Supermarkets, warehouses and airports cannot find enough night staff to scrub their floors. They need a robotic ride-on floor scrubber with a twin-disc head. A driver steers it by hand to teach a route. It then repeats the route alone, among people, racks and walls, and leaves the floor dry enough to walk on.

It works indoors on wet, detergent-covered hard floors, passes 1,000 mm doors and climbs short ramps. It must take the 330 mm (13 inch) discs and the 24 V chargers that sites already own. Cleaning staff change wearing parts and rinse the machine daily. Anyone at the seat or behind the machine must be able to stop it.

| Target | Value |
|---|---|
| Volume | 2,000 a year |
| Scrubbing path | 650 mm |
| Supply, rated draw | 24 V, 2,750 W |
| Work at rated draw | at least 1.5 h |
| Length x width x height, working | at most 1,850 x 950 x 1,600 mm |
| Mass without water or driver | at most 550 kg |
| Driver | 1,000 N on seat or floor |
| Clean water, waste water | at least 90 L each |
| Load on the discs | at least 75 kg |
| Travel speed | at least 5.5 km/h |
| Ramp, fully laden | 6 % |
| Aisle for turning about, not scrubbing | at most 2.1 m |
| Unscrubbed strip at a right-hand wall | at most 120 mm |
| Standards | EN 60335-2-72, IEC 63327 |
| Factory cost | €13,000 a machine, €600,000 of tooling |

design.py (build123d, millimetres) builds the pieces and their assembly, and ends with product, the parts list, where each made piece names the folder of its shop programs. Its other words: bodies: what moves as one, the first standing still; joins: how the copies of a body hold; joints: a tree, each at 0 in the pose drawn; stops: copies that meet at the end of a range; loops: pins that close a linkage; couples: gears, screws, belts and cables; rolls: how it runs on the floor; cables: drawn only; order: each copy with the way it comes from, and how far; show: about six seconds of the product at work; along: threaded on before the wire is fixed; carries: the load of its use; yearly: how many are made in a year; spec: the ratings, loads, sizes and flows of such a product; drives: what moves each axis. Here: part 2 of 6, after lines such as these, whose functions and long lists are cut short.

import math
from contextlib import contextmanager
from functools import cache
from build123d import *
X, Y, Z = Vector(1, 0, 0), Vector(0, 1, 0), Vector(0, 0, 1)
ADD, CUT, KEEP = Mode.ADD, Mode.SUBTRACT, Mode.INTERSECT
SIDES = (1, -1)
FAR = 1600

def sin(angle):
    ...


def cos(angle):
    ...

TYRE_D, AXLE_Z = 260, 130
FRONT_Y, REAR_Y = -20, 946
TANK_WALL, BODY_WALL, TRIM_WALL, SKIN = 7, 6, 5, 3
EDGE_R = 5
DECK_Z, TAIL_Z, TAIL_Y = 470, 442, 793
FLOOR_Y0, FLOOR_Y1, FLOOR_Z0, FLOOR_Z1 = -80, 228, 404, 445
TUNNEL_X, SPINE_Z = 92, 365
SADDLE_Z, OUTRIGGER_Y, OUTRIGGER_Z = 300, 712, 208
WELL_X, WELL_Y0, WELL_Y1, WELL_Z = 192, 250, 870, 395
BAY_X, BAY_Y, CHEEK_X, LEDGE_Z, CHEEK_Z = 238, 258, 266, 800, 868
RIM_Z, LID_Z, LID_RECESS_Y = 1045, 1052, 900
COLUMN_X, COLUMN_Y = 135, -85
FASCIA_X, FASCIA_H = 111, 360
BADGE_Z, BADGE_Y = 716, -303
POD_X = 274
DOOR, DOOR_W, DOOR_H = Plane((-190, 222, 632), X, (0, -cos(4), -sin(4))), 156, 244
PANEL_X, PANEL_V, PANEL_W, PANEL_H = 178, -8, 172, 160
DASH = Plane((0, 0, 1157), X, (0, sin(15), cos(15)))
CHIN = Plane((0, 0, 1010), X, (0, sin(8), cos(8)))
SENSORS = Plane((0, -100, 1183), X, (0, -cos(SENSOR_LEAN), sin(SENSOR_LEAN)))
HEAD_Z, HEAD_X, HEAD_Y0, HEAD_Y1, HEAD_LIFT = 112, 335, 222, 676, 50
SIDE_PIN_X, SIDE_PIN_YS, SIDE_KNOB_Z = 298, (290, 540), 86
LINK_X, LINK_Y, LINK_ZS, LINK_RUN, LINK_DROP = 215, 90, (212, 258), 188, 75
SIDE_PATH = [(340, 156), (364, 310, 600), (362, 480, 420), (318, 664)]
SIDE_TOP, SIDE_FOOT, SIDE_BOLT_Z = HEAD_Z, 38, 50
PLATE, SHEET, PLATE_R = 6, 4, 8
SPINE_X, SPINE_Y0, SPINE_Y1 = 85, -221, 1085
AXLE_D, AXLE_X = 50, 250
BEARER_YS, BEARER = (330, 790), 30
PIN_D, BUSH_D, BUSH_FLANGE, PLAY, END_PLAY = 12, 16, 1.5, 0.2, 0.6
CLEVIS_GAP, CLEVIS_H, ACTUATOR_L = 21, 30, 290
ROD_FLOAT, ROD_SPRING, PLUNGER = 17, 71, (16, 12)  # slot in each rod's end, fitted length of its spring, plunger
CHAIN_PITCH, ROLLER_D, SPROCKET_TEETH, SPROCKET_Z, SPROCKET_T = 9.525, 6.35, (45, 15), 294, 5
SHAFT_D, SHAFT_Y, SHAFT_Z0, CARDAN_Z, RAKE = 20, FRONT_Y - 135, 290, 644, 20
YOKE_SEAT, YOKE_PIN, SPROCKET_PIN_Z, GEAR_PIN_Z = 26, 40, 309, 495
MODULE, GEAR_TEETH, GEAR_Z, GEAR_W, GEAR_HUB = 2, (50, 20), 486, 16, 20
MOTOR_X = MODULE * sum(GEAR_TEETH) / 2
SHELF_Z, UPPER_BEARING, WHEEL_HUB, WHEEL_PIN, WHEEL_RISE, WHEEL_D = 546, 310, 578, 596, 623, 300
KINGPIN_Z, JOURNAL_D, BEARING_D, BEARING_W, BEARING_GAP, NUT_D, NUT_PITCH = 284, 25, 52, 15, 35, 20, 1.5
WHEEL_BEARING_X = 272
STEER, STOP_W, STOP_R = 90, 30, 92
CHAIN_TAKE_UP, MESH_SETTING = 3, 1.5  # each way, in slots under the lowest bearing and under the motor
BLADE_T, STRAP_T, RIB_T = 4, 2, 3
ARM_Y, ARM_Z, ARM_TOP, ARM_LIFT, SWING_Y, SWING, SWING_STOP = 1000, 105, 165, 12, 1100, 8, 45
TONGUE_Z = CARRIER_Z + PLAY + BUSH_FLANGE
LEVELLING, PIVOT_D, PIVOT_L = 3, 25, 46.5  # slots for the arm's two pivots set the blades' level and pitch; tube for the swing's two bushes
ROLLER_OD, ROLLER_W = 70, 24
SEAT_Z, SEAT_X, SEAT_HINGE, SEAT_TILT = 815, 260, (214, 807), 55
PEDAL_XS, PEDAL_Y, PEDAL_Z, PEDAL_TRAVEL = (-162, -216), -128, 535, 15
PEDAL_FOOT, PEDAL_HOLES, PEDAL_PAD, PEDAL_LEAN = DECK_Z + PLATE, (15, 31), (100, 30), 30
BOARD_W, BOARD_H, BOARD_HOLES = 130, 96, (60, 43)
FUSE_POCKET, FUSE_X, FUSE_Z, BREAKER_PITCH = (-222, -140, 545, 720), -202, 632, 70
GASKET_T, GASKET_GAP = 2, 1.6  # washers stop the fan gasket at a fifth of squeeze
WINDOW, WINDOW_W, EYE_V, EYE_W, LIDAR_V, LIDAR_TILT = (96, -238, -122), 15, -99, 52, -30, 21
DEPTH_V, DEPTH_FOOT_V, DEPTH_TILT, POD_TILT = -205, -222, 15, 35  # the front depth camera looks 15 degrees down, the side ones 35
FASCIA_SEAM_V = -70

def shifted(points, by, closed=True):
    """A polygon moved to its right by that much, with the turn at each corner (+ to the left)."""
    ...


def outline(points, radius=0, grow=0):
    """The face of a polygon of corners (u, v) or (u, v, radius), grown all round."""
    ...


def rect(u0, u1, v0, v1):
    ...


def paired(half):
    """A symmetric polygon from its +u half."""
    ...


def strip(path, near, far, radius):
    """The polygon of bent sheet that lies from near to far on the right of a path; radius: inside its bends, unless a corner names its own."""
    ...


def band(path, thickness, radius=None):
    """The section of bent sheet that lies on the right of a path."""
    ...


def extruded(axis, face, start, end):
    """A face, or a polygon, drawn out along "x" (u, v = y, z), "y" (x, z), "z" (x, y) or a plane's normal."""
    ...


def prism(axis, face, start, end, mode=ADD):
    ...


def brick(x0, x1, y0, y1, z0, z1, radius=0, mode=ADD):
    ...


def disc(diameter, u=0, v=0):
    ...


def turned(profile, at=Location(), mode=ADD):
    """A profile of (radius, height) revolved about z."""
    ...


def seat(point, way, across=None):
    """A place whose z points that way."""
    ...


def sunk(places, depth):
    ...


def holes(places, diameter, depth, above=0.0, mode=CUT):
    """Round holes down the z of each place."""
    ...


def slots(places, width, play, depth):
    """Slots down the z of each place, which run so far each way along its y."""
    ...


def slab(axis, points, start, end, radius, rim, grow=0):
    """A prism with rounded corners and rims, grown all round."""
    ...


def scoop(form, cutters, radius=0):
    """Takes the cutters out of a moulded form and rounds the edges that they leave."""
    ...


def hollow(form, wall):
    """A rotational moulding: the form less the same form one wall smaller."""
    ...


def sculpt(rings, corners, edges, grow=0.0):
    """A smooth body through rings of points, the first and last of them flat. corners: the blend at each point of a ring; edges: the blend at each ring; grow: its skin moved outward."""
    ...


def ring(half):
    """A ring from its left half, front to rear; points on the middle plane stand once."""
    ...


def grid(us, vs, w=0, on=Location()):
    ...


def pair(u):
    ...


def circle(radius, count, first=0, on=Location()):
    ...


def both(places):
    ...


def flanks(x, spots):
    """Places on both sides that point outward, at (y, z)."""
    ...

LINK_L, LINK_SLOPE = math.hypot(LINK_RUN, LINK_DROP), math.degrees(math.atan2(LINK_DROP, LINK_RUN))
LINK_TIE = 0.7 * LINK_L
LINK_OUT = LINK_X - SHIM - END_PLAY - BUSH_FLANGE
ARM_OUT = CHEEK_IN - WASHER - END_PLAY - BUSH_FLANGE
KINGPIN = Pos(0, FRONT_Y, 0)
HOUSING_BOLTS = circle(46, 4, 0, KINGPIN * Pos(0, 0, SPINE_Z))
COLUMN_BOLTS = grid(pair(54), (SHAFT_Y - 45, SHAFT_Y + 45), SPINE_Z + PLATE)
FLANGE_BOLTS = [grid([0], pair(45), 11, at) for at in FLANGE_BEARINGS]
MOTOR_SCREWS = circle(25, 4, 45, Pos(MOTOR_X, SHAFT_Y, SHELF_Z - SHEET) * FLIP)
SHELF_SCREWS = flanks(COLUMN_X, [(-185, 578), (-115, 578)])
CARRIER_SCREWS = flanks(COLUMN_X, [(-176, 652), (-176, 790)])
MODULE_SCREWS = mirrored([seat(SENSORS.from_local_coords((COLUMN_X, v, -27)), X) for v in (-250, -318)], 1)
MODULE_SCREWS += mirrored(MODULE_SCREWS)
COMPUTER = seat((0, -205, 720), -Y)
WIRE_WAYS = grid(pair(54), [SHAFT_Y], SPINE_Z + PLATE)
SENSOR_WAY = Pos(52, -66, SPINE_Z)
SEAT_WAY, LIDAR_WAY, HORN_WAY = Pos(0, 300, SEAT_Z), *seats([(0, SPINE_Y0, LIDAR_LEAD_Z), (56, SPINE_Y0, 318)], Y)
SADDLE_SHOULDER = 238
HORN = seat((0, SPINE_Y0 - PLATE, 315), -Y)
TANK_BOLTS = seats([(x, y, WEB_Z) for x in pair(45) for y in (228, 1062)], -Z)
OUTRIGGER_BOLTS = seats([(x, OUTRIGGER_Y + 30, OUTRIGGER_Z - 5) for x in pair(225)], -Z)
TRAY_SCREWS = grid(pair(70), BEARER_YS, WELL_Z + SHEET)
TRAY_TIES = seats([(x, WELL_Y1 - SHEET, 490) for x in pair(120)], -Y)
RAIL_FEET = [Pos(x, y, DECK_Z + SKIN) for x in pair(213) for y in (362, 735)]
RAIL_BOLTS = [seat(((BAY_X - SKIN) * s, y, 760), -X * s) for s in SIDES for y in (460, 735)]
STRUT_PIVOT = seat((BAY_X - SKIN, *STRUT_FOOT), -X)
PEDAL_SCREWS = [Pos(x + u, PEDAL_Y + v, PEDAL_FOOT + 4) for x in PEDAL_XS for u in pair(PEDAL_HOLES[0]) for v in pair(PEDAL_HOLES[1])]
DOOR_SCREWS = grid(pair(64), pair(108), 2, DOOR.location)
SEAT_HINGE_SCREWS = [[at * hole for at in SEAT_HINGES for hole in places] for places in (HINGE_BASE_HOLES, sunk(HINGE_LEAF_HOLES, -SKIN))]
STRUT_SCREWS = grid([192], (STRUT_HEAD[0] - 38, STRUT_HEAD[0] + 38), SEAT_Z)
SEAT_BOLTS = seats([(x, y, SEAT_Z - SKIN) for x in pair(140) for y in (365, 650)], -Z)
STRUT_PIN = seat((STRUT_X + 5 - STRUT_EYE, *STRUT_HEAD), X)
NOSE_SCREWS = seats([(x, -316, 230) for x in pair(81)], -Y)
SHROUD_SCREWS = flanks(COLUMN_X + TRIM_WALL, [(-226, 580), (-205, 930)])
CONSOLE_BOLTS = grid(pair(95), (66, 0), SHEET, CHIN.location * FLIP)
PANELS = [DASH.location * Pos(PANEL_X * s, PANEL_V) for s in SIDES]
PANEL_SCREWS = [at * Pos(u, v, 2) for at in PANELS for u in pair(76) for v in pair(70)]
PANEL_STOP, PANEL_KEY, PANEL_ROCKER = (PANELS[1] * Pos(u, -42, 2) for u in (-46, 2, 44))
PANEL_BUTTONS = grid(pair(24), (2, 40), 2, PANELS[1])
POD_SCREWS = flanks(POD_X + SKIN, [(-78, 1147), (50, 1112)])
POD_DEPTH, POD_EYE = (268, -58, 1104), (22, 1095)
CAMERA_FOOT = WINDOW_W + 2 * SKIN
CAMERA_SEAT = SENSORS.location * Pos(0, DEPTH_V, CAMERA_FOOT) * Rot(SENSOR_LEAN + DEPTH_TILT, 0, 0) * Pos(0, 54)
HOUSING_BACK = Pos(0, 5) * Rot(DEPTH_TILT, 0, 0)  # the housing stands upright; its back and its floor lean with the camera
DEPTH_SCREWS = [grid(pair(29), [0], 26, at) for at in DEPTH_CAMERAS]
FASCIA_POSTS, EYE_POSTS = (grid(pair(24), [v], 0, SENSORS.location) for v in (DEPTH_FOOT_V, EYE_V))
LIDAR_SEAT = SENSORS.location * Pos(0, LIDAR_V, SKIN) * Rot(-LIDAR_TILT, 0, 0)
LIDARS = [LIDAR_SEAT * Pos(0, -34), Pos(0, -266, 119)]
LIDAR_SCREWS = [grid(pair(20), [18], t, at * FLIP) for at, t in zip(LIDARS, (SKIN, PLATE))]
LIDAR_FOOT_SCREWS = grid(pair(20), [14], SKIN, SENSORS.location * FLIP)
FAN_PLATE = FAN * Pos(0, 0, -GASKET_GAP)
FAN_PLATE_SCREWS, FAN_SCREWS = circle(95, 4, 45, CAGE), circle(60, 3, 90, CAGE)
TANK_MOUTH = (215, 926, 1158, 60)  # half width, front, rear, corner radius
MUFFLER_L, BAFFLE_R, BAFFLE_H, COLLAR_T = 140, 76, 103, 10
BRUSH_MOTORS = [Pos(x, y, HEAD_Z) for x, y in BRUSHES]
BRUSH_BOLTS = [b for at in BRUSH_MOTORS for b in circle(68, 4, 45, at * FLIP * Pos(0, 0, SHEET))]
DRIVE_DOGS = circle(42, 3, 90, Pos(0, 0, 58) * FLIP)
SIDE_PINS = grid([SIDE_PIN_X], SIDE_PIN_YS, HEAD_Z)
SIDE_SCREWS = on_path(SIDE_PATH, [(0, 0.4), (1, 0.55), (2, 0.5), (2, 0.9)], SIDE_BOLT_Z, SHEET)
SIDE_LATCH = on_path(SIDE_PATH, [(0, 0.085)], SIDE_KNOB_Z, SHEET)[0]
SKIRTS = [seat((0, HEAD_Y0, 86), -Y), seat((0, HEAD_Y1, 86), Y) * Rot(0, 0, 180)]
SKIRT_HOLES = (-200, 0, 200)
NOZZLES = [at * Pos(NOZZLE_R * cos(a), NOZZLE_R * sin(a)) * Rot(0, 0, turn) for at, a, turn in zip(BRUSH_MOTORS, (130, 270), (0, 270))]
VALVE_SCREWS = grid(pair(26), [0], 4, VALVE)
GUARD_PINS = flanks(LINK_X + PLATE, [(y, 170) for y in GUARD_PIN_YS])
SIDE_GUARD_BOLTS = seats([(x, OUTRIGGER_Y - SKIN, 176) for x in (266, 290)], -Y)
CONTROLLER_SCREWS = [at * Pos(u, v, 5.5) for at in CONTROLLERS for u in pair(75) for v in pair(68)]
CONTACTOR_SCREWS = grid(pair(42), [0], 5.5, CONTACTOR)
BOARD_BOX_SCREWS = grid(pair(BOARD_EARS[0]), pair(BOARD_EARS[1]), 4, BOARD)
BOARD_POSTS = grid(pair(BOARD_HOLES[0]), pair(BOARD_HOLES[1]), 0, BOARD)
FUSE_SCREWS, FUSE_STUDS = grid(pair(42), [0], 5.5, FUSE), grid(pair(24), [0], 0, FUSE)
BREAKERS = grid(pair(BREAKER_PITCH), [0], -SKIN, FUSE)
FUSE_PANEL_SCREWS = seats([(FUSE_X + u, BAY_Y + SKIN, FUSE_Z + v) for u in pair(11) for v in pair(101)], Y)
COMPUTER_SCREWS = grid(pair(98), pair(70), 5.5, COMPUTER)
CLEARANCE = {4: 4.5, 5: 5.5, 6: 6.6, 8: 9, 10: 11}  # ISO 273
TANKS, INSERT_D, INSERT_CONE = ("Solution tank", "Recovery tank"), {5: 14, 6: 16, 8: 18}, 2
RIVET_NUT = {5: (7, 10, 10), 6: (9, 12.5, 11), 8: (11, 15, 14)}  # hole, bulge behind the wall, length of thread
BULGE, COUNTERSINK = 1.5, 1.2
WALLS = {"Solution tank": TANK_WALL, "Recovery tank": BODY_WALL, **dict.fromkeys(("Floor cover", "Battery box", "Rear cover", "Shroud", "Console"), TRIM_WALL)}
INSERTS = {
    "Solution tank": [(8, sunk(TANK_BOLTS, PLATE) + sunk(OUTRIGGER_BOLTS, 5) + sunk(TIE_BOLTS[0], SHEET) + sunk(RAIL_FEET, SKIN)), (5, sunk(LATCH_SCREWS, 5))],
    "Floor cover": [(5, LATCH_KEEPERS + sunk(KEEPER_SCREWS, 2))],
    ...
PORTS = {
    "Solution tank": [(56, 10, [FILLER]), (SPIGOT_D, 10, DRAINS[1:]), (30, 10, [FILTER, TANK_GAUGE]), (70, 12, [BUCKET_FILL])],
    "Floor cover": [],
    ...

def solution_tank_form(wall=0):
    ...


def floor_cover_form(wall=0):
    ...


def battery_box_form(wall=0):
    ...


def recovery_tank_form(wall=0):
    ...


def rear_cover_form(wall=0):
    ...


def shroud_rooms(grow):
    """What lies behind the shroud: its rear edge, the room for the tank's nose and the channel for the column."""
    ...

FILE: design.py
NOTCH = paired([(80, -FASCIA_H - 2, 20), (FASCIA_X + 2, 42 - FASCIA_H, 20), (FASCIA_X + 2, 200)])


def fascia_notch(grow):
    return slab(SENSORS, NOTCH, -80, 300, 0, 0, grow)


def notch_bevel(grow):
    return Solid.make_loft([(SENSORS.offset(w) * outline(NOTCH, 0, flare + grow * 1.4)).outer_wire() for w, flare in ((68, -8), (118, 42))], True)


@cache
def shroud_form(wall=0):
    def plan(z, z_side, nose, crease, flank, hip, tail, inset=0, z_crease=None):
        """Half of the nose: the crown of the front panel, the crease beside it, the flank and the hip."""
        points = [(0, nose - 2, z), (crease[0] * 0.66, nose + (crease[1] - nose) * 0.3, z + (z_side - z) / 12), (*crease, z_crease or z + (z_side - z) / 5), (*flank, max((z + z_side) / 2, z_crease or 0)), (*hip, z_side), (tail, 40, z_side)]
        return ring([(x * (1 - inset / 330), y + inset * (-y - 60) / 270, h) for x, y, h in points])

    foot = (212, 212, -326, (185, -301), (268, -232), (325, -130), 335)
    top = (1170, 1170, -178, (130, -174), (186, -140), (290, -60), 300)
    rings = [plan(*foot, 26), plan(*foot), plan(270, 258, -338, (190, -312), (276, -240), (336, -132), 352), plan(356, 386, -337, (188, -310), (268, -238), (326, -130), 338),
             plan(382, 412, -323, (182, -295), (248, -228), (313, -126), 324), plan(410, 462, -324, (168, -298), (242, -229), (311, -125), 321, z_crease=462),
             plan(422, 490, -318, (167, -298), (240, -229), (310, -124), 320, z_crease=490), plan(720, 720, -316, (163, -297), (236, -226), (305, -120), 315),
             plan(880, 880, -302, (153, -286), (226, -216), (300, -110), 310), plan(1040, 1040, -252, (142, -244), (210, -186), (295, -85), 305), plan(*top), plan(*top, 26)]
    half = [0, 16, 45, 22, 20]
    dish = lambda wide, high, y: [(wide * cos(a), y, BADGE_Z + high * sin(a)) for a in range(0, 360, 45)]
    arch = lambda wide, z, back: ring([(0, back - 4, z), (wide, back + wide * wide / 1500, z), (wide + 20, -400, z)])
    r = EDGE_R * (not wall)
    with BuildPart() as form:
        add(sculpt(rings, [0, *half, *half[::-1]], [0, 11, 10, 10, 9, 5, 5, 0, 0, 0, 14, 0], -wall))
        # The waist over the bumper, and the shoulders under the console
        scoop(form, slab("y", [(500, 461), *[(x * s, z, bend) for s in SIDES for x, z, bend in [(274, 463, 30), (222, 526, 50), (213, 720, 900), (196, 1040, 14), (139, 1134, 12)][::s]], (-500, 461), (-500, FAR), (500, FAR)], -500, 500, 0, 0, wall), r)
        for room in shroud_rooms(wall):
            scoop(form, room)
        # Bevelled notch for the fascia, dish for the badge, scallop over the lower lidar
        scoop(form, fascia_notch(wall))
        scoop(form, notch_bevel(wall))
        scoop(form, sculpt([dish(90, 32, BADGE_Y), dish(104, 44, BADGE_Y), dish(130, 70, BADGE_Y - 22), dish(130, 70, BADGE_Y - 40)], [0] * 8, [0, 5, 5, 0], wall))
        scoop(form, sculpt([arch(230, 170, -314), arch(205, 205, -317), arch(135, 252, -324), arch(110, 275, -345), arch(110, 290, -360)], [0, 20, 8, 8, 20], [0, 5, 9, 5, 0], wall))
    return form.part


def dash(y):
    return DASH.origin.Z - y * DASH.z_dir.Y / DASH.z_dir.Z


def chin(y):
    return CHIN.origin.Z - y * CHIN.z_dir.Y / CHIN.z_dir.Z


POD_SEAT = [(-88, 1220), (-146, 1030), (-146, 950), (200, 950), (200, 1220)]
SHROUD_SEAT, SHROUD_SEAT_Y = paired([(199, 950), (199, 1041), (141, 1137)]), -160


@cache
def camera_pocket(side, grow):
    """A leaning seat for a side depth camera, open below so that the mould leaves it."""
    x, y, z = POD_DEPTH
    (low_x, low_z), (high_x, high_z) = ((x + v * sin(POD_TILT), z + v * cos(POD_TILT)) for v in (-31, 31))
    section = [(low_x, 900), (low_x, low_z), (high_x, high_z), (400, high_z), (400, 900)]
    return slab("y", [(u * side, w) for u, w in section], y - 42, y + 42, 6, 3, grow)


def console_form(wall=0):
    def section(x, brow, crease, low, rise, rear, inset=0):
        points = [(brow, dash(brow)), (crease, 1134), (low, chin(low) + rise), (48, chin(48) + rise), (rear, 1100), (rear - 20, dash(rear - 20))]
        return [(x, -30 + (y + 30) * (1 - inset / 130), 1108 + (z - 1108) * (1 - inset / 70)) for y, z in points]

    half = [(128, -152, -203, -206, 0, 118), (142, -134, -197, -204, 0, 118), (198, -126, -187, -203, 0, 116), (329, -104, -146, -146, 44, 106), (329, -104, -146, -146, 44, 106, 26)]
    rings = [section(-row[0], *row[1:]) for row in half[::-1]] + [section(*row) for row in half]
    r = EDGE_R * (not wall)
    with BuildPart() as form:
        add(sculpt(rings, [11, 8, 14, 18, 14, 11], [0, 16, 10, 6, 6, 6, 6, 10, 16, 0], -wall))
        # Seats for the side pods and their depth cameras, the shroud's shoulders and the sensor module
        scoop(form, [slab("x", POD_SEAT, *sorted((POD_X * s, 500 * s)), 10, 3, wall) for s in SIDES])
        scoop(form, [camera_pocket(s, wall) for s in SIDES])
        scoop(form, slab("y", SHROUD_SEAT, -400, SHROUD_SEAT_Y, 12, 3, wall))
        scoop(form, slab("z", rect(-FASCIA_X - 2, FASCIA_X + 2, -400, -92), 900, 1300, 4, 0, wall))
        # Wells for the touchscreen and the switches
        well = [(PANEL_V + v, w) for v, w in ((-81, 60), (-50, -44), (62, -44), (62, 60))]
        scoop(form, [slab(Plane(DASH.origin, DASH.y_dir, X), well, PANEL_X * s - 66, PANEL_X * s + 66, 10, 8, wall) for s in SIDES])
    return form.part


def screw_holes(places, d, depth):
    holes(places, CLEARANCE[d], depth)


def insert_hole(name, thread):
    """Diameter of the hole for a nut in that moulding, and the depth of its countersink."""
    return (INSERT_D[thread], INSERT_CONE) if name in TANKS else (RIVET_NUT[thread][0], COUNTERSINK)


def moulding(name, form):
    """A hollow moulding with the holes for its nuts and ports."""
    hollow(form, WALLS[name])
    for thread, places in INSERTS[name]:
        d, cone = insert_hole(name, thread)
        bit = Solid.revolve(Plane.XZ * outline(solid_of([(d / 2, -WALLS[name] - 2), (d / 2, -cone), (d / 2 + cone + 0.8, 0.8)])), 360, Axis.Z)
        add([at * bit for at in places], mode=CUT)
    for diameter, depth, places in PORTS[name]:
        holes(places, diameter, depth, 2)


def make_solution_tank():
    with BuildPart() as p:
        moulding("Solution tank", solution_tank_form)
    return p.part


def make_floor_cover():
    with BuildPart() as p:
        moulding("Floor cover", floor_cover_form)
    return p.part


def make_battery_box():
    with BuildPart() as p:
        moulding("Battery box", battery_box_form)
    return p.part


def make_recovery_tank():
    half, front, rear, radius = TANK_MOUTH
    with BuildPart() as p:
        moulding("Recovery tank", recovery_tank_form)
        brick(-half, half, front, rear, RIM_Z - 9, RIM_Z + 2, radius, CUT)  # the mouth
    return p.part


def make_rear_cover():
    with BuildPart() as p:
        moulding("Rear cover", rear_cover_form)
    return p.part


def make_shroud():
    with BuildPart() as p:
        moulding("Shroud", shroud_form)
    return p.part


def make_console():
    with BuildPart() as p:
        moulding("Console", console_form)
    return p.part


# ================================================================ injection mouldings and the die casting


def tapered(face, start, end, points, radius, draft):
    """A polygon drawn from one height of a plane to another, shrinking by the draft."""
    return Solid.make_loft([(face.offset(h) * outline(points, radius, -abs(h - start) * math.tan(math.radians(draft)))).outer_wire() for h in (start, end)], True)


def pocket(mouth, floor, points, radius, draft, rim):
    """A drafted cutter whose floor is rounded."""
    cutter = tapered(Plane.XY, mouth, floor, points, radius, draft)
    return cutter.fillet(rim, cutter.edges().group_by(Axis.Z)[0])


@cache
def fascia_form(wall=0):
    """The sensor fascia about its rim, which lies on z = 0."""
    def section(v, half, front, lean=0, inset=0):
        points = [(0, front + 3 - inset), (half - 3 - inset, front - 5 - inset), (half + 0.5 - inset, inset - 20)]
        return ring([(x, v + lean * w, w) for x, w in points])

    top, foot = (-1, FASCIA_X, 52, -0.03), (-FASCIA_H, 76, 90, 0.03)
    rings = [section(*top, 12), section(*top), section(-76, FASCIA_X, 81), section(-122, FASCIA_X, 90), section(-232, FASCIA_X, 95), section(44 - FASCIA_H, FASCIA_X, 93), section(*foot), section(*foot, 12)]
    blends = [0, 6, 6, 6, 6], [0, 6, 6, 8, 8, 24, 9, 0]
    with BuildPart() as form:
        add(sculpt(rings, *blends, -wall))
        brick(-200, 200, -400, 50, -50, -wall, mode=CUT)
        half, low, high = WINDOW
        scoop(form, pocket(110, WINDOW_W + SKIN - wall, rect(-half - wall, half + wall, low - wall, high + wall), 8 + wall, 1.5, 1.5 + wall))
        if not wall:
            # Seam under the lidar's cap, and the sunk panel below the camera
            panel = paired([(58, 20 - FASCIA_H, 16), (84, 56 - FASCIA_H, 16), (84, low - 18, 6)])
            marks = [extruded("z", rect(-FASCIA_X + 5, FASCIA_X - 5, FASCIA_SEAM_V - 1, FASCIA_SEAM_V + 1), 60, 110), extruded("z", panel, 60, 110)]
            skin = sculpt(rings, *blends, -0.8)
            scoop(form, [mark.cut(skin) for mark in marks])
    return form.part


@cache
def fascia_windows():
    """Openings for the lidar, the camera's lens, the depth camera's cable and the two screws."""
    return [tapered(Plane.XY, 100, 40, rect(-37, 37, -79, 30), 12, 1.5), Pos(0, EYE_V, 74) * Solid.make_cone(17.2, 18, 26), Pos(0, -156, WINDOW_W - 1) * Solid.make_cone(8, 8.2, 6),
            *[at * Pos(0, 0, WINDOW_W - 1) * Solid.make_cone(2.75, 2.9, 6) for at in in_sensors(FASCIA_POSTS)]]


def make_fascia():
    with BuildPart() as p:
        hollow(fascia_form, SKIN)
        add(fascia_windows(), mode=CUT)
    return p.part


@cache
def pod_form(wall=0):
    """The left side pod about its rim, which lies on z = 0; x and y run along the machine's y and z."""
    rim, face = [(-97, 1182), (-137, 1050), (44, 1024), (77, 1095), (71, 1139)], [(-95, 1175), (-123, 1086), (42, 1066), (73, 1096), (67, 1134)]
    lift = lambda points, w: [(u, v - POD_EYE[1], w) for u, v in points]
    with BuildPart() as form:
        add(sculpt([lift([(p.X, p.Y) for p, _ in shifted(rim, -9)], -10), lift(rim, -10), lift([((2 * a + c) / 3, (2 * b + d) / 3) for (a, b), (c, d) in zip(rim, face)], 35 / 3), lift(face, 55), lift([(p.X, p.Y) for p, _ in shifted(face, -9)], 55)], [8] * 5, [0, 5, 4, 6, 0], -wall))
        brick(-200, 200, -200, 200, -50, -wall, mode=CUT)
        # Wells for the two screws
        add([Pos(at.position.Y, at.position.Z - POD_EYE[1], SKIN - wall) * Solid.make_cone(5.5 + wall, 7 + wall, 60) for at in POD_SCREWS[:2]], mode=CUT)
    return form.part


@cache
def pod_windows():
    return [tapered(Plane.XY, 58, 4, [(-106, -37), (-106, 0), (-50, 26), (-8, 4), (-8, -47)], 6, 1.5), Pos(POD_EYE[0], 0, 50) * Solid.make_cone(14, 14.4, 8),
            *[Pos(at.position.Y, at.position.Z - POD_EYE[1], -1) * Solid.make_cone(2.75, 2.9, 5) for at in POD_SCREWS[:2]]]


def make_left_pod():
    with BuildPart() as p:
        hollow(pod_form, SKIN)
        add(pod_windows(), mode=CUT)
    return p.part


def make_right_pod():
    with BuildPart() as p:
        add(make_left_pod().mirror(Plane.YZ))
    return p.part


@cache
def camera_housing_form():
    """Finned heat sink round the front depth camera."""
    with BuildPart() as form:
        add(tapered(Plane.XY, -16, 40, rect(-37, 37, -46, 45), 5, 1.5))
        add([Solid.make_loft([(Plane.XY.offset(w) * outline([(30 * s, v - t), (tip * s, v - t / 1.6), (tip * s, v + t / 1.6), (30 * s, v + t)])).outer_wire() for w, t, tip in ((-16, 2.9, 85), (33, 1.6, 81))], True)
             for s in SIDES for v in range(-35, 36, 14)])
        prism(Plane(HOUSING_BACK), rect(-99, 99, -99, 99), -50, 0, CUT)
        room = tapered(Plane.XY, 41, -16, rect(-32.5, 32.5, -41.5, 40.5), 4, 1.5).split(Plane(HOUSING_BACK).offset(5))
        scoop(form, room.fillet(1, room.faces().sort_by(Axis.Z)[0].edges()))
        add([Pos((HOUSING_BACK * Pos(0, v, 2.5)).position) * Pos(0, 0, -6) * Solid.make_cone(r, r + 0.3, 12) for v, r in ((29, 3.25), (-29, 3.25), (0, 8))], mode=CUT)
        front = form.edges().filter_by(lambda edge: abs(edge.center().Z - 40) < 1e-6)
        fillet(front, 0.8)
    return form.part


def make_camera_housing():
    with BuildPart() as p:
        add(camera_housing_form())
    return p.part


# ================================================================ chassis


def make_backbone():
    with BuildPart() as p:
        prism("y", band([(-SPINE_X, SADDLE_Z), (-SPINE_X, SPINE_Z), (SPINE_X, SPINE_Z), (SPINE_X, SADDLE_Z)], PLATE, PLATE_R), SPINE_Y0, SPINE_Y1)
        # Tabs that stop the steering
        lock = FRONT_Y - STOP_W / 2
        for s in SIDES:
            prism("x", outline([(lock, SADDLE_Z), (lock, KINGPIN_Z - 5), (lock - 24, KINGPIN_Z - 5, 6), (lock - 44, SADDLE_Z)]), *sorted((SPINE_X * s, (SPINE_X - PLATE) * s)))
        holes([KINGPIN * Pos(0, 0, SPINE_Z)], 70.5, PLATE)
        holes([Pos(0, SHAFT_Y, SPINE_Z)], 30, PLATE)
        holes(WIRE_WAYS, 24, 2 * PLATE)
        holes([SENSOR_WAY], 16, PLATE)
        holes(HOUSING_BOLTS + TANK_BOLTS, 9, PLATE)
        screw_holes(sunk(COLUMN_BOLTS, PLATE), 10, PLATE)
        slots(sunk(FLANGE_BOLTS[0], 17), 11, CHAIN_TAKE_UP, PLATE)
    return p.part


def make_axle_cheek():
    with BuildPart() as p:
        prism("x", outline([(690, 345), (690, 230), (706, OUTRIGGER_Z), (790, OUTRIGGER_Z), (880, 80, 30), (1026, 80, 22), (1026, 250, 30), (1080, 310), (1080, 345)], 4), 0, PLATE)
        prism("x", disc(AXLE_D + 0.4, REAR_Y, AXLE_Z), 0, PLATE, CUT)
        slots([seat((PLATE, ARM_Y, ARM_Z), X)], 10.4, LEVELLING, PLATE)
        prism("x", disc(70, 900, 240), 0, PLATE, CUT)
    return p.part


def make_axle_tube():
    with BuildPart() as p:
        Cylinder(AXLE_D / 2, 2 * AXLE_X)
        Cylinder(AXLE_D / 2 - 5, 2 * AXLE_X, mode=CUT)
    return p.part


def spindle(start):
    """Sliding journal (g6) for two bearings 25 x 52 x 15 and the thread for two lock nuts, from its shoulder on."""
    end, r = start + 2 * BEARING_W + BEARING_GAP - 0.5, JOURNAL_D / 2 - 0.007
    return [(15, start), (r, start), (r, end - 0.8), (r - 0.8, end), (8.8, end), (8.8, end + 3), (NUT_D / 2, end + 3), (NUT_D / 2, end + 22.5), (NUT_D / 2 - 1.2, end + 23.7)]


STUB_AXLE = [(19, -35), (19.9, -34), (19.9, 0), (24.5, 0), (24.5, 8), (15, 8), *spindle(WHEEL_BEARING_X - AXLE_X)]
KINGPIN_PROFILE = [(54, 0), (54.5, 0.5), (54.5, 10), (19.9, 10), (19.9, 15), (15, 15), *spindle(SADDLE_Z - KINGPIN_Z)]
HOUSING_OUTSIDE = [(34.5, 0), (35, 0.5), (35, 49), (57.5, 49), (57.5, 59), (35, 59), (35, 64.5), (34.5, 65)]
BEARING_SEAT = BEARING_D / 2 - 0.01  # N7
HOUSING_BORE = [(26.5, 0), (BEARING_SEAT, 0.5), (BEARING_SEAT, 15), (23, 15), (23, 50), (BEARING_SEAT, 50), (BEARING_SEAT, 64.5), (26.5, 65)]
HUB_OUTSIDE = [(23.5, 38), (25, 40), (25, 44), (23.5, 44), (23.5, 50), (25, 50), (25, 58), (54.5, 58), (54.5, 68), (22, 68), (22, 101.5), (21.5, 102)]
HUB_BORE = [(15.5, 38), (15, 38.5), (15, 52), (10, 52), (10, 101.5), (10.5, 102)]
KEYWAY = (6, 12.8)  # width and depth from the axis, for a DIN 6885 key 6 x 6
SPACER, SPACER_SHIM = (26, 32), 1  # the shims beside each spacer are chosen to suit its housing
SPACER_L = BEARING_GAP - SPACER_SHIM
ROLLER_OUTSIDE = [(ROLLER_OD / 2 - 3, 0), (ROLLER_OD / 2, 3), (ROLLER_OD / 2, ROLLER_W - 3), (ROLLER_OD / 2 - 3, ROLLER_W)]
ROLLER_BORE = [(5.15, 0), (5.15, ROLLER_W)]


def solid_of(profile):
    return [(0, profile[0][1]), *profile, (0, profile[-1][1])]


def make_stub_axle():
    with BuildPart() as p:
        turned(solid_of(STUB_AXLE))
    return p.part


def make_outrigger():
    with BuildPart() as p:
        prism("x", [(0, 0), (50, 0), (50, -5), (5, -5), (5, -50), (0, -50)], -305, 305)
        own = Pos(0, -OUTRIGGER_Y, -OUTRIGGER_Z)
        holes([own * at for at in OUTRIGGER_BOLTS], 9, 5)
        screw_holes([own * at for at in sunk(both(SIDE_GUARD_BOLTS), SKIN)], 8, 5)
    return p.part


def make_saddle():
    """Carries the head's links and the front guard."""
    out = LINK_X + PLATE
    with BuildPart() as p:
        prism("y", band([(-out, 140), (-out, SADDLE_Z), (out, SADDLE_Z), (out, 140)], PLATE, PLATE_R), -55, 200)
        prism("x", outline([(64, 310), (64, SADDLE_SHOULDER, 10), (-52, SADDLE_SHOULDER, 15), (-52, 148, 10), (66, 148, 20), (130, 200, 20), (190, 250, 20), (190, 310)]), -FAR, FAR, KEEP)
        holes(flanks(out, [(LINK_Y, z) for z in LINK_ZS]), 10.2, PLATE)
        holes(GUARD_PINS, 8.2, PLATE)
    return p.part


def make_nose_plate():
    """Closes the backbone's front; the lower lidar stands on its foot."""
    foot = LIDARS[1].position.Z - PLATE
    with BuildPart() as p:
        prism("x", band([(SPINE_Y0, SPINE_Z), (SPINE_Y0, foot), (-294, foot)], PLATE, PLATE_R), -110, 110)
        prism("y", outline(paired([(36, 100), (36, 170, 15), (108, 200, 8), (108, 262, 8), (SPINE_X + 6, 290, 15), (SPINE_X + 6, SPINE_Z)])), -FAR, FAR, KEEP)
        holes(LIDAR_SCREWS[1], 5.5, PLATE)
        holes([LIDAR_WAY, HORN_WAY], 16, PLATE)
        screw_holes([HORN], 8, PLATE)
    return p.part


def make_nose_bracket():
    with BuildPart() as p:
        prism("z", band([(98, SPINE_Y0 - PLATE), (98, -288), (-98, -288), (-98, SPINE_Y0 - PLATE)], SHEET), 216, 244)
        screw_holes(sunk(NOSE_SCREWS, 28), 6, SHEET)
    return p.part


def make_bearer():
    with BuildPart() as p:
        brick(-100, 100, -BEARER / 2, BEARER / 2, 0, BEARER)
        holes(grid([at.position.X for at in TRAY_SCREWS[::2]], [0], BEARER), 8, BEARER)
    return p.part


def make_clevis_lug():
    with BuildPart() as p:
        prism("x", outline([(-20, 0), (20, 0), (13, CLEVIS_H + 13, 11), (-13, CLEVIS_H + 13, 11)]), 0, SHEET)
        prism("x", disc(PIN_D + PLAY, 0, CLEVIS_H), 0, SHEET, CUT)
    return p.part


def make_battery_tray():
    with BuildPart() as p:
        prism("y", band([(188, WELL_Z + 45), (188, WELL_Z), (-188, WELL_Z), (-188, WELL_Z + 45)], SHEET), WELL_Y0 + 26, WELL_Y1 - 22)
        prism("x", band([(WELL_Y1, 510), (WELL_Y1, WELL_Z), (WELL_Y1 - 40, WELL_Z)], SHEET), -165, 165)
        prism("x", band([(WELL_Y0 + 50, WELL_Z), (WELL_Y0 + 4, WELL_Z), (WELL_Y0 + 4, WELL_Z + 45)], SHEET), -165, 165)
        holes(TRAY_SCREWS + TRAY_TIES, 9, SHEET)
    return p.part


def make_tank_tie():
    with BuildPart() as p:
        brick(-20, 20, -52, 52, 0, SHEET, 8)
        holes(grid([0], pair(34), SHEET), 9, SHEET)
    return p.part


def rail(side):
    """Holds the battery box to the tank and carries electrics."""
    path = [(197 * side, DECK_Z), (BAY_X * side, DECK_Z), (BAY_X * side, 780)]
    prism("y", band(path[::-side], SKIN), 340, 760)
    holes([at for at in RAIL_FEET + RAIL_BOLTS if at.position.X * side > 0], 9, SKIN)


def make_left_rail():
    with BuildPart() as p:
        rail(1)
        holes([STRUT_PIVOT], 8.2, SKIN)
        screw_holes(sunk(CONTACTOR_SCREWS, 5.5) + sunk(BOARD_BOX_SCREWS, 4), 5, SKIN)
        holes(BOARD_POSTS, 4.2, SKIN)
    return p.part


def make_right_rail():
    with BuildPart() as p:
        rail(-1)
        screw_holes(sunk(CONTROLLER_SCREWS, 5.5), 5, SKIN)
    return p.part


def make_fuse_panel():
    """Shuts the door's pocket off from the battery bay."""
    x0, x1, z0, z1 = FUSE_POCKET
    with BuildPart() as p:
        prism("y", outline(rect(x0 - 3, x1 + 10, z0 - 24, z1 + 24), 5), BAY_Y, BAY_Y + SKIN)
        screw_holes(FUSE_PANEL_SCREWS + sunk(FUSE_SCREWS, 5.5), 5, SKIN)
        holes(FUSE_STUDS, 15, SKIN)
        holes(sunk(BREAKERS, -SKIN), 12.4, SKIN)
    return p.part


def make_interface_board():
    with BuildPart() as p:
        brick(-BOARD_W / 2, BOARD_W / 2, -BOARD_H / 2, BOARD_H / 2, 0, 1.6)
        holes(grid(pair(BOARD_HOLES[0]), pair(BOARD_HOLES[1]), 1.6), 3.2, 1.6)
    return p.part


# ================================================================ steering


def make_kingpin():
    with BuildPart() as p:
        turned(solid_of(KINGPIN_PROFILE))
        holes(circle(45, 4, 45, Pos(0, 0, 10)), 9, 10)
        turned([(0, 0), (3, 0), (3, -12), (2.5, -12), (2.5, -15), (0, -16.5)], Pos(0, 0, KINGPIN_PROFILE[-1][1]), CUT)  # M6 for the angle sensor's magnet
    return p.part


def make_stop_arm():
    """Turns with the wheel and meets the backbone at full lock."""
    with BuildPart() as p:
        prism("z", disc(109), 0, PLATE)
        brick(-STOP_W / 2, STOP_W / 2, 0, STOP_R, 0, PLATE, 3)
        screw_holes(circle(45, 4, 45, Pos(0, 0, PLATE)), 8, PLATE)
    return p.part


def make_kingpin_housing():
    with BuildPart() as p:
        turned(HOUSING_OUTSIDE + HOUSING_BORE[::-1])
        holes(circle(46, 4, 0, Pos(0, 0, 59)), 8, 10)
    return p.part


def make_bearing_spacer():
    with BuildPart() as p:
        turned(rect(SPACER[0] / 2, SPACER[1] / 2, 0, SPACER_L))
    return p.part


def pitch_radius(teeth):
    return CHAIN_PITCH / 2 / sin(180 / teeth)


def sprocket(teeth, first):
    """The outline of a sprocket with a gap at the first angle."""
    r, seat_r, flank, points = pitch_radius(teeth), ROLLER_D / 2 + 0.15, 21, []
    root = r - seat_r / sin(flank)
    wide = (r + 2.2 - root) * math.tan(math.radians(flank))
    for k in range(teeth):
        a = first + 360 * k / teeth
        points += [(u * cos(a) - v * sin(a), u * sin(a) + v * cos(a), bend) for u, v, bend in ((r + 2.2, -wide, 0), (root, 0, seat_r), (r + 2.2, wide, 0))]
    return outline(points)


def make_steering_sprocket():
    with BuildPart() as p:
        prism("z", sprocket(SPROCKET_TEETH[0], 90), 0, SPROCKET_T)
        holes([Pos(0, 0, SPROCKET_T)], 40.2, SPROCKET_T)
        holes(circle(45, 4, 45, Pos(0, 0, SPROCKET_T)), 9, SPROCKET_T)
    return p.part


def make_sensor_bridge():
    with BuildPart() as p:
        prism("y", band([(58, 0), (26, 0), (26, 28), (-26, 28), (-26, 0), (-58, 0)], 2), -13, 13)
        holes(grid(pair(46), [0], 2), 9, 2)
        screw_holes(grid(pair(13), [0], 30), 4, 2)
        holes([Pos(0, 0, 30)], 10, 2)
    return p.part


def involute(teeth):
    """The outline of a spur gear with a tooth on +x."""
    pitch = MODULE * teeth / 2
    base, root, tip = pitch * cos(20), pitch - 1.25 * MODULE, pitch + MODULE
    roll = lambda r: math.degrees(math.tan(math.acos(base / r)) - math.acos(base / r))
    half = lambda r: 90 / teeth - math.degrees(0.05 / pitch) + roll(pitch) - roll(max(r, base))
    spot = lambda r, a: Vector(r * cos(a), r * sin(a))
    low, edges = max(base, root), []
    for k in range(teeth):
        a, step = 360 * k / teeth, 360 / teeth
        for s in SIDES:
            edges.append(Edge.make_three_point_arc(*[spot(r, a + s * half(r)) for r in (low, (low + tip) / 2, tip)]))
            if low > root:
                edges.append(Edge.make_line(spot(root, a + s * half(low)), spot(low, a + s * half(low))))
        edges.append(Edge.make_three_point_arc(spot(tip, a - half(tip)), spot(tip, a), spot(tip, a + half(tip))))
        edges.append(Edge.make_three_point_arc(spot(root, a + half(low)), spot(root, a + step / 2), spot(root, a + step - half(low))))
    return Face(Wire(edges))


GEARS = [(GEAR_TEETH[0], 36, SHAFT_D, 6), (GEAR_TEETH[1], 26, 12, 4)]  # teeth, hub, bore, cross pin


def gear(teeth, hub, bore, pin):
    prism("z", involute(teeth), GEAR_HUB, GEAR_HUB + GEAR_W)
    prism("z", disc(hub), 0, GEAR_HUB)
    prism("z", disc(bore + 0.02), 0, GEAR_HUB + GEAR_W, CUT)
    prism("y", disc(pin, 0, GEAR_PIN_Z - GEAR_Z), -hub, hub, CUT)


def make_steering_gear():
    with BuildPart() as p:
        gear(*GEARS[0])
    return p.part


def make_steering_pinion():
    with BuildPart() as p:
        gear(*GEARS[1])
    return p.part


LOWER_SHAFT = (SHAFT_Z0, CARDAN_Z - YOKE_SEAT, (SPROCKET_PIN_Z, GEAR_PIN_Z, CARDAN_Z - YOKE_PIN))  # from, to, cross pins

UPPER_SHAFT = (YOKE_SEAT, WHEEL_HUB + 36, (YOKE_PIN, WHEEL_PIN))


def shaft(start, end, pins):
    prism("z", disc(SHAFT_D), start, end)
    for z in pins:
        prism("y", disc(6, 0, z), -SHAFT_D, SHAFT_D, CUT)


def make_lower_shaft():
    with BuildPart() as p:
        shaft(*LOWER_SHAFT)
    return p.part


def make_upper_shaft():
    with BuildPart() as p:
        shaft(*UPPER_SHAFT)
    return p.part


# ================================================================ steering column

COLUMN_FOOT = SPINE_Z + PLATE
COLUMN_IN = COLUMN_X - SKIN
COLUMN_TOP = [CHIN.from_local_coords((0, v, -SHEET)) for v in (42, -150)]
COLUMN_BACK = [(COLUMN_Y, COLUMN_FOOT), (COLUMN_Y, 620), (COLUMN_TOP[0].Y, COLUMN_TOP[0].Z)]


def make_column_foot():
    with BuildPart() as p:
        brick(-COLUMN_X - 4, COLUMN_X + 4, SPINE_Y0, COLUMN_Y + 5, SPINE_Z, COLUMN_FOOT, 3)
        holes(COLUMN_BOLTS, 11, PLATE)
        slots(sunk(FLANGE_BOLTS[0], 11), 11, CHAIN_TAKE_UP, PLATE)
        holes(WIRE_WAYS, 24, PLATE)
        holes([Pos(0, SHAFT_Y, COLUMN_FOOT)], 30, PLATE)
    return p.part


def make_column_side():
    own = Pos(-COLUMN_IN, 0, 0)
    with BuildPart() as p:
        prism("x", outline([*COLUMN_BACK, (COLUMN_TOP[1].Y, COLUMN_TOP[1].Z), (-226, 955, 30), (-246, 800, 60), (-246, 500, 10), (SPINE_Y0 + 4, 476, 10), (SPINE_Y0 + 4, COLUMN_FOOT)]), 0, SKIN)
        holes([own * at for at in SHELF_SCREWS[:2] + CARRIER_SCREWS[:2] + MODULE_SCREWS[:2]], 6.6, SKIN)
        screw_holes([own * at for at in sunk(SHROUD_SCREWS[:2], TRIM_WALL)], 6, SKIN)
    return p.part


def make_column_back():
    (y0, z0), (y1, z1) = COLUMN_BACK[1:]
    with BuildPart() as p:
        prism("x", band([(y0 + (y1 - y0) * 0.995, z0 + (z1 - z0) * 0.995), *COLUMN_BACK[1::-1]], SKIN, 6), -COLUMN_IN, COLUMN_IN)
    return p.part


def make_column_top():
    with BuildPart() as p:
        prism(CHIN, outline(rect(-COLUMN_X, COLUMN_X, -112, 42), 3), -SHEET, 0)
        prism(CHIN, outline(rect(-74, 74, -92, 22), 15), -SHEET, 0, CUT)
        holes(CONSOLE_BOLTS, 9, SHEET)
    return p.part


def make_pedal_plate():
    """Welded to the column's side; it lies on the tank's deck and spreads a foot's load over it."""
    outer = PEDAL_XS[1] - 30
    with BuildPart() as p:
        prism("z", outline([(-COLUMN_X, FLOOR_Y0 - 1, 0), (-COLUMN_X, -186, 0), (outer + 20, -186), (outer, PEDAL_Y - 39), (outer, FLOOR_Y0 - 1)], 5), DECK_Z, PEDAL_FOOT)
        holes(sunk(PEDAL_SCREWS, 4), 5, PLATE)
    return p.part


def make_bearing_shelf():
    with BuildPart() as p:
        brick(-COLUMN_IN, COLUMN_IN, -42, 36, -PLATE, 0)
        holes([Location()], 30, PLATE)
        holes(grid(pair(45), [0]), 11, PLATE)
    return p.part


def make_motor_shelf():
    with BuildPart() as p:
        prism("y", band([(COLUMN_IN, 598), (COLUMN_IN, SHELF_Z - SHEET), (-COLUMN_IN, SHELF_Z - SHEET), (-COLUMN_IN, 598)], SHEET), SHAFT_Y - 60, SHAFT_Y + 60)
        holes([Pos(0, SHAFT_Y, SHELF_Z)], 28, SHEET)
        slots([Pos(MOTOR_X, SHAFT_Y, SHELF_Z) * Rot(0, 0, 90)], 28, MESH_SETTING, SHEET)
        holes([Pos(-92, SHAFT_Y, SHELF_Z)], 44, SHEET)
        holes(sunk(FLANGE_BOLTS[1], 11), 11, SHEET)
        slots([at * Rot(0, 0, 90) for at in MOTOR_SCREWS], 5.5, MESH_SETTING, SHEET)
        screw_holes(sunk(SHELF_SCREWS, SKIN), 6, SHEET)
    return p.part


def make_computer_carrier():
    front = COMPUTER.position.Y
    with BuildPart() as p:
        prism("z", band([(COLUMN_IN, -160), (COLUMN_IN, front), (-COLUMN_IN, front), (-COLUMN_IN, -160)], SKIN), 630, 812)
        screw_holes(sunk(CARRIER_SCREWS, SKIN), 6, SKIN)
        screw_holes(sunk(COMPUTER_SCREWS, 5.5), 5, SKIN)
    return p.part


def in_sensors(places):
    return [SENSORS.location.inverse() * at for at in places]


def make_sensor_plate():
    with BuildPart() as p:
        for span in ((-338, -284), (-262, -238)):  # the shroud's nuts pass between the tabs
            prism("y", band([(-COLUMN_IN, -44), (-COLUMN_IN, 0), (COLUMN_IN, 0), (COLUMN_IN, -44)], SKIN), *span)
        brick(-FASCIA_X + 1, FASCIA_X - 1, -FASCIA_H, -3, -SKIN, 0, 5)
        screw_holes(in_sensors(sunk(MODULE_SCREWS, SKIN)), 6, SKIN)
        screw_holes(in_sensors(FASCIA_POSTS + EYE_POSTS), 5, SKIN)
        holes(in_sensors(LIDAR_FOOT_SCREWS), 5.5, SKIN)
        holes([Pos(0, -256)], 30, SKIN)
    return p.part


def make_lidar_bracket():
    own = SENSORS.location.inverse() * LIDAR_SEAT
    end = (own * Pos(0, -64)).position
    with BuildPart() as p:
        prism("x", band([(end.Y, end.Z), (LIDAR_V, SKIN), (-6, SKIN)], SKIN), -30, 30)
        screw_holes(in_sensors(sunk(LIDAR_FOOT_SCREWS, SKIN)), 5, SKIN)
        holes(in_sensors(LIDAR_SCREWS[0]), 5.5, SKIN)
    return p.part


def make_camera_bracket():
    """Leans the front depth camera toward the floor."""
    end = in_sensors([CAMERA_SEAT * Pos(0, 36)])[0].position
    with BuildPart() as p:
        prism("x", band([(DEPTH_FOOT_V - 9, CAMERA_FOOT), (DEPTH_V, CAMERA_FOOT), (end.Y, end.Z)], SKIN), -34, 34)
        screw_holes(in_sensors(sunk(FASCIA_POSTS, -CAMERA_FOOT) + sunk(DEPTH_SCREWS[0], 31)), 5, SKIN)
        holes(in_sensors([CAMERA_SEAT]), 16, SKIN)
    return p.part


def make_lidar_visor():
    with BuildPart() as p:
        prism("y", band([(-34, -13), (-34, 1.5), (34, 1.5), (34, -13)], 1.5), -32, 28)
        prism("x", [(-32, 2), (-32, -8), (28, -13), (28, 2)], -40, 40, KEEP)
        prism("x", band([(-36, 1.5), (36, 1.5), (40, -34)], 1.5), -28, 28)
        holes(grid(pair(12), [0], 1.5), 3.4, 1.5)
    return p.part


def make_control_panel():
    with BuildPart() as p:
        brick(-PANEL_W / 2, PANEL_W / 2, -PANEL_H / 2, PANEL_H / 2, 0, 2, 8)
        own = PANELS[1].inverse()
        holes([own * at for at in PANEL_SCREWS[4:]], 5.5, 2)
        holes([own * at for at in (PANEL_STOP, PANEL_KEY, PANEL_ROCKER, *PANEL_BUTTONS)], 22.4, 2)  # IEC 60947-5-1 mounting holes
    return p.part


# ================================================================ covers, seat plate and fan plate


def make_breaker_door():
    with BuildPart() as p:
        brick(-DOOR_W / 2, DOOR_W / 2, -DOOR_H / 2, DOOR_H / 2, 0, 2, 7)
        holes([DOOR.location.inverse() * at for at in DOOR_SCREWS], 5.5, 2)
    return p.part


def make_cover_keeper():
    """Tongue on the floor cover that reaches under the battery box."""
    with BuildPart() as p:
        brick(-38, 38, -20, 28, 0, 2, 5)
        holes(grid(pair(24), [-10], 2), 5.5, 2)
    return p.part


def make_seat_plate():
    with BuildPart() as p:
        prism("z", outline(paired([(SEAT_X, SEAT_HINGE[0]), (SEAT_X, 788), (188, 788), (188, 850)]), 10), SEAT_Z - SKIN, SEAT_Z)
        holes(SEAT_HINGE_SCREWS[1] + STRUT_SCREWS, 6.6, SKIN)
        holes(SEAT_BOLTS, 9, SKIN)
        holes([SEAT_WAY], 14, SKIN)
    return p.part


def make_strut_bracket():
    x, y, z = STRUT_PIN.position
    with BuildPart() as p:
        prism("y", band([(178, SEAT_Z - SKIN), (x, SEAT_Z - SKIN), (x, z - 14)], SHEET), y - 50, y + 50)
        screw_holes(sunk(STRUT_SCREWS, SKIN), 6, SHEET)
        holes([STRUT_PIN], 8.2, SHEET)
    return p.part


def make_button_plate():
    with BuildPart() as p:
        brick(-44, 44, -28, 28, 0, 2, 8)
        holes([Pos(0, 0, 2)], 22.4, 2)
        holes(grid(pair(34), [0], 2), 5.5, 2)
    return p.part


def fan_disc(thickness, hole):
    prism("z", disc(216), *sorted((0, thickness)))
    holes([Pos(0, 0, 2)], 45, 4)
    holes([FAN_PLATE.inverse() * at for at in FAN_PLATE_SCREWS + FAN_SCREWS], hole, 4)


def make_fan_plate():
    with BuildPart() as p:
        fan_disc(-2, CLEARANCE[6])
    return p.part


def make_fan_gasket():
    """Seals the plate to the fan and to the cover."""
    with BuildPart() as p:
        fan_disc(GASKET_T, 12.5)
    return p.part


def make_splash_baffle():
    """Stands between the tank's inlet and the fan's."""
    with BuildPart() as p:
        prism("z", sector(BAFFLE_R, BAFFLE_R + 2, -10, 190), -BAFFLE_H - 2, -2)
    return p.part


def make_fan_collar():
    """Keeps the motor's warm air from its intake."""
    with BuildPart() as p:
        prism("z", disc(90), 0, COLLAR_T)
        holes([Pos(0, 0, COLLAR_T)], 44, COLLAR_T)
    return p.part


# ================================================================ scrub head


def make_head_plate():
    under = HEAD_Z - SHEET
    with BuildPart() as p:
        prism("x", band([(HEAD_Y0, 72), (HEAD_Y0, HEAD_Z), (HEAD_Y1, HEAD_Z), (HEAD_Y1, 72)], SHEET), -240, 240)
        prism("z", outline(paired([(200, HEAD_Y0 + 20), (HEAD_X, HEAD_Y0 + 20, 20), (HEAD_X, 540, 100), (296, HEAD_Y1 - 20, 15), (200, HEAD_Y1 - 20)])), under, HEAD_Z)
        holes(BRUSH_MOTORS, 50.5, SHEET)
        holes(BRUSH_BOLTS, 9, SHEET)
        holes(both(SIDE_PINS), 8.2, SHEET)
        screw_holes([at * Pos(u, 0) for at in SKIRTS for u in SKIRT_HOLES], 6, SHEET)
        screw_holes(sunk(VALVE_SCREWS, 4), 5, SHEET)
        holes(NOZZLES, 10.2, SHEET)
    return p.part


def make_head_lug():
    y, (low, high) = LINK_Y + LINK_RUN, (z - LINK_DROP for z in LINK_ZS)
    with BuildPart() as p:
        prism("x", outline([(y - 30, HEAD_Z), (y + 30, HEAD_Z), (y + 15, high + 15, 13), (y - 15, high + 15, 13)]), 0, PLATE)
        for z in (low, high):
            prism("x", disc(10.2, y, z), 0, PLATE, CUT)
    return p.part


def make_lift_link():
    with BuildPart() as p:
        prism("x", outline([(-16, -16), (LINK_TIE, -19, 200), (LINK_L + 16, -16), (LINK_L + 16, 16), (LINK_TIE, 19, 200), (-16, 16)], 15), -PLATE / 2, PLATE / 2)
        for y in (0, LINK_L):
            prism("x", disc(BUSH_D, y, 0), -PLATE, PLATE, CUT)
    return p.part


def make_link_tie():
    with BuildPart() as p:
        Cylinder(12.5, 2 * (LINK_OUT - PLATE))
        Cylinder(10, 2 * (LINK_OUT - PLATE), mode=CUT)
    return p.part


def make_rod_plunger():
    """Passes the spring's push to the clevis pin."""
    with BuildPart() as p:
        prism("z", disc(PLUNGER[0]), 0, PLUNGER[1])
    return p.part


def make_drive_hub():
    with BuildPart() as p:
        turned(HUB_OUTSIDE + HUB_BORE[::-1])
        brick(0, KEYWAY[1], *pair(-KEYWAY[0] / 2), 52, 102, mode=CUT)
        holes(DRIVE_DOGS, 8, 10)
    return p.part


def make_skirt():
    with BuildPart() as p:
        brick(-240, 240, -76, 14, 0, 3, 3)
        holes(grid(SKIRT_HOLES, [0], 3), 7, 3)
    return p.part


def make_skirt_strap():
    with BuildPart() as p:
        brick(-240, 240, -11, 11, 0, 2, 3)
        holes(grid(SKIRT_HOLES, [0], 2), 6.6, 2)
    return p.part


def make_side_top():
    edge = [(p.X, p.Y, len(q) > 2 and q[2] + SHEET + 4) for (p, _), q in zip(shifted(SIDE_PATH, SHEET + 4, False), SIDE_PATH)]
    with BuildPart() as p:
        prism("z", outline([(312, SIDE_PATH[0][1] + 4, 10), *edge, (284, SIDE_PATH[-1][1] - 8, 6), (284, 236, 40)]), -SHEET / 2, SHEET / 2)
        # Open slots, by which it slides off its two pins
        slots([Pos(SIDE_PIN_X - 20, y, SHEET / 2) * Rot(0, 0, 90) for y in SIDE_PIN_YS], 10.6, 20, SHEET)
    return p.part


def make_latch_bracket():
    """Reaches forward from the head plate and carries the nut for a side squeegee's knob; about the knob's height."""
    start, way = shifted(SIDE_PATH, -BLADE_T, False)[0][0], (Vector(*SIDE_PATH[1][:2]) - Vector(*SIDE_PATH[0])).normalized()
    bend, half = start + way * 66, HEAD_Z - SHEET - SIDE_KNOB_Z
    with BuildPart() as p:
        prism("z", band([(296, 270), (bend.X, bend.Y), (start.X, start.Y)], SHEET), -half, half)
        screw_holes([Pos(0, 0, -SIDE_KNOB_Z) * SIDE_LATCH], 8, 20)
    return p.part


def make_left_side_frame():
    with BuildPart() as p:
        prism("z", band(SIDE_PATH, SHEET), SIDE_FOOT, SIDE_TOP)
        holes(SIDE_SCREWS, 5.5, SHEET)
        holes([SIDE_LATCH], 9, SHEET)
    return p.part


def make_right_side_frame():
    with BuildPart() as p:
        add(make_left_side_frame().mirror(Plane.YZ))
    return p.part


def eased_by(path, by):
    """A path whose bends are that much wider."""
    return [(*q[:2], q[2] + by) if len(q) > 2 else q for q in path]


def side_liner(near, far, half_height, hole):
    """A strip inside the side frame, about the height of its screws."""
    prism("z", outline(strip(eased_by(SIDE_PATH, near), near, far, 0)), -half_height, half_height)
    holes([Pos(0, 0, -SIDE_BOLT_Z) * at for at in SIDE_SCREWS], hole, 20)


def make_side_blade():
    with BuildPart() as p:
        side_liner(-BLADE_T, 0, SIDE_BOLT_Z, 6)
        holes([Pos(0, 0, -SIDE_BOLT_Z) * SIDE_LATCH], 9, 20)
        holes([Pos(0, 0, SIDE_BOLT_Z - 2 * SIDE_LATCH.position.Z) * SIDE_LATCH], 9, 20)
    return p.part


def make_side_strap():
    with BuildPart() as p:
        side_liner(-BLADE_T - RIB_T, -BLADE_T, 11, CLEARANCE[5])
    return p.part


# ================================================================ rear squeegee


def make_squeegee_arm():
    foot = TONGUE_Z + PLATE
    with BuildPart() as p:
        prism("y", band([(-ARM_OUT, foot), (-ARM_OUT, ARM_TOP), (ARM_OUT, ARM_TOP), (ARM_OUT, foot)], PLATE, PLATE_R), 970, 1140)
        prism("x", outline([(1024, 170), (1024, 132, 8), (ARM_Y - 20, ARM_Z + 18, 18), (ARM_Y - 20, ARM_Z - 18, 18), (1034, foot), (1128, foot), (1128, foot + 22, 10), (1080, 132, 10), (1080, 170)]), -FAR, FAR, KEEP)
        prism("x", disc(BUSH_D, ARM_Y, ARM_Z), -FAR, FAR, CUT)
    return p.part


def make_arm_tongue():
    with BuildPart() as p:
        brick(-ARM_OUT, ARM_OUT, -66, 32, 0, PLATE, 4)
        holes([Pos(0, 0, PLATE)], PIVOT_D + 0.3, PLATE)
        with BuildSketch():
            SlotArc(Edge.make_circle(SWING_STOP, start_angle=270 - SWING, end_angle=270 + SWING), 13.4)
        extrude(amount=PLATE, mode=CUT)
    return p.part


def make_pivot_tube():
    with BuildPart() as p:
        turned(rect(BUSH_D / 2, PIVOT_D / 2, 0, PIVOT_L))
    return p.part
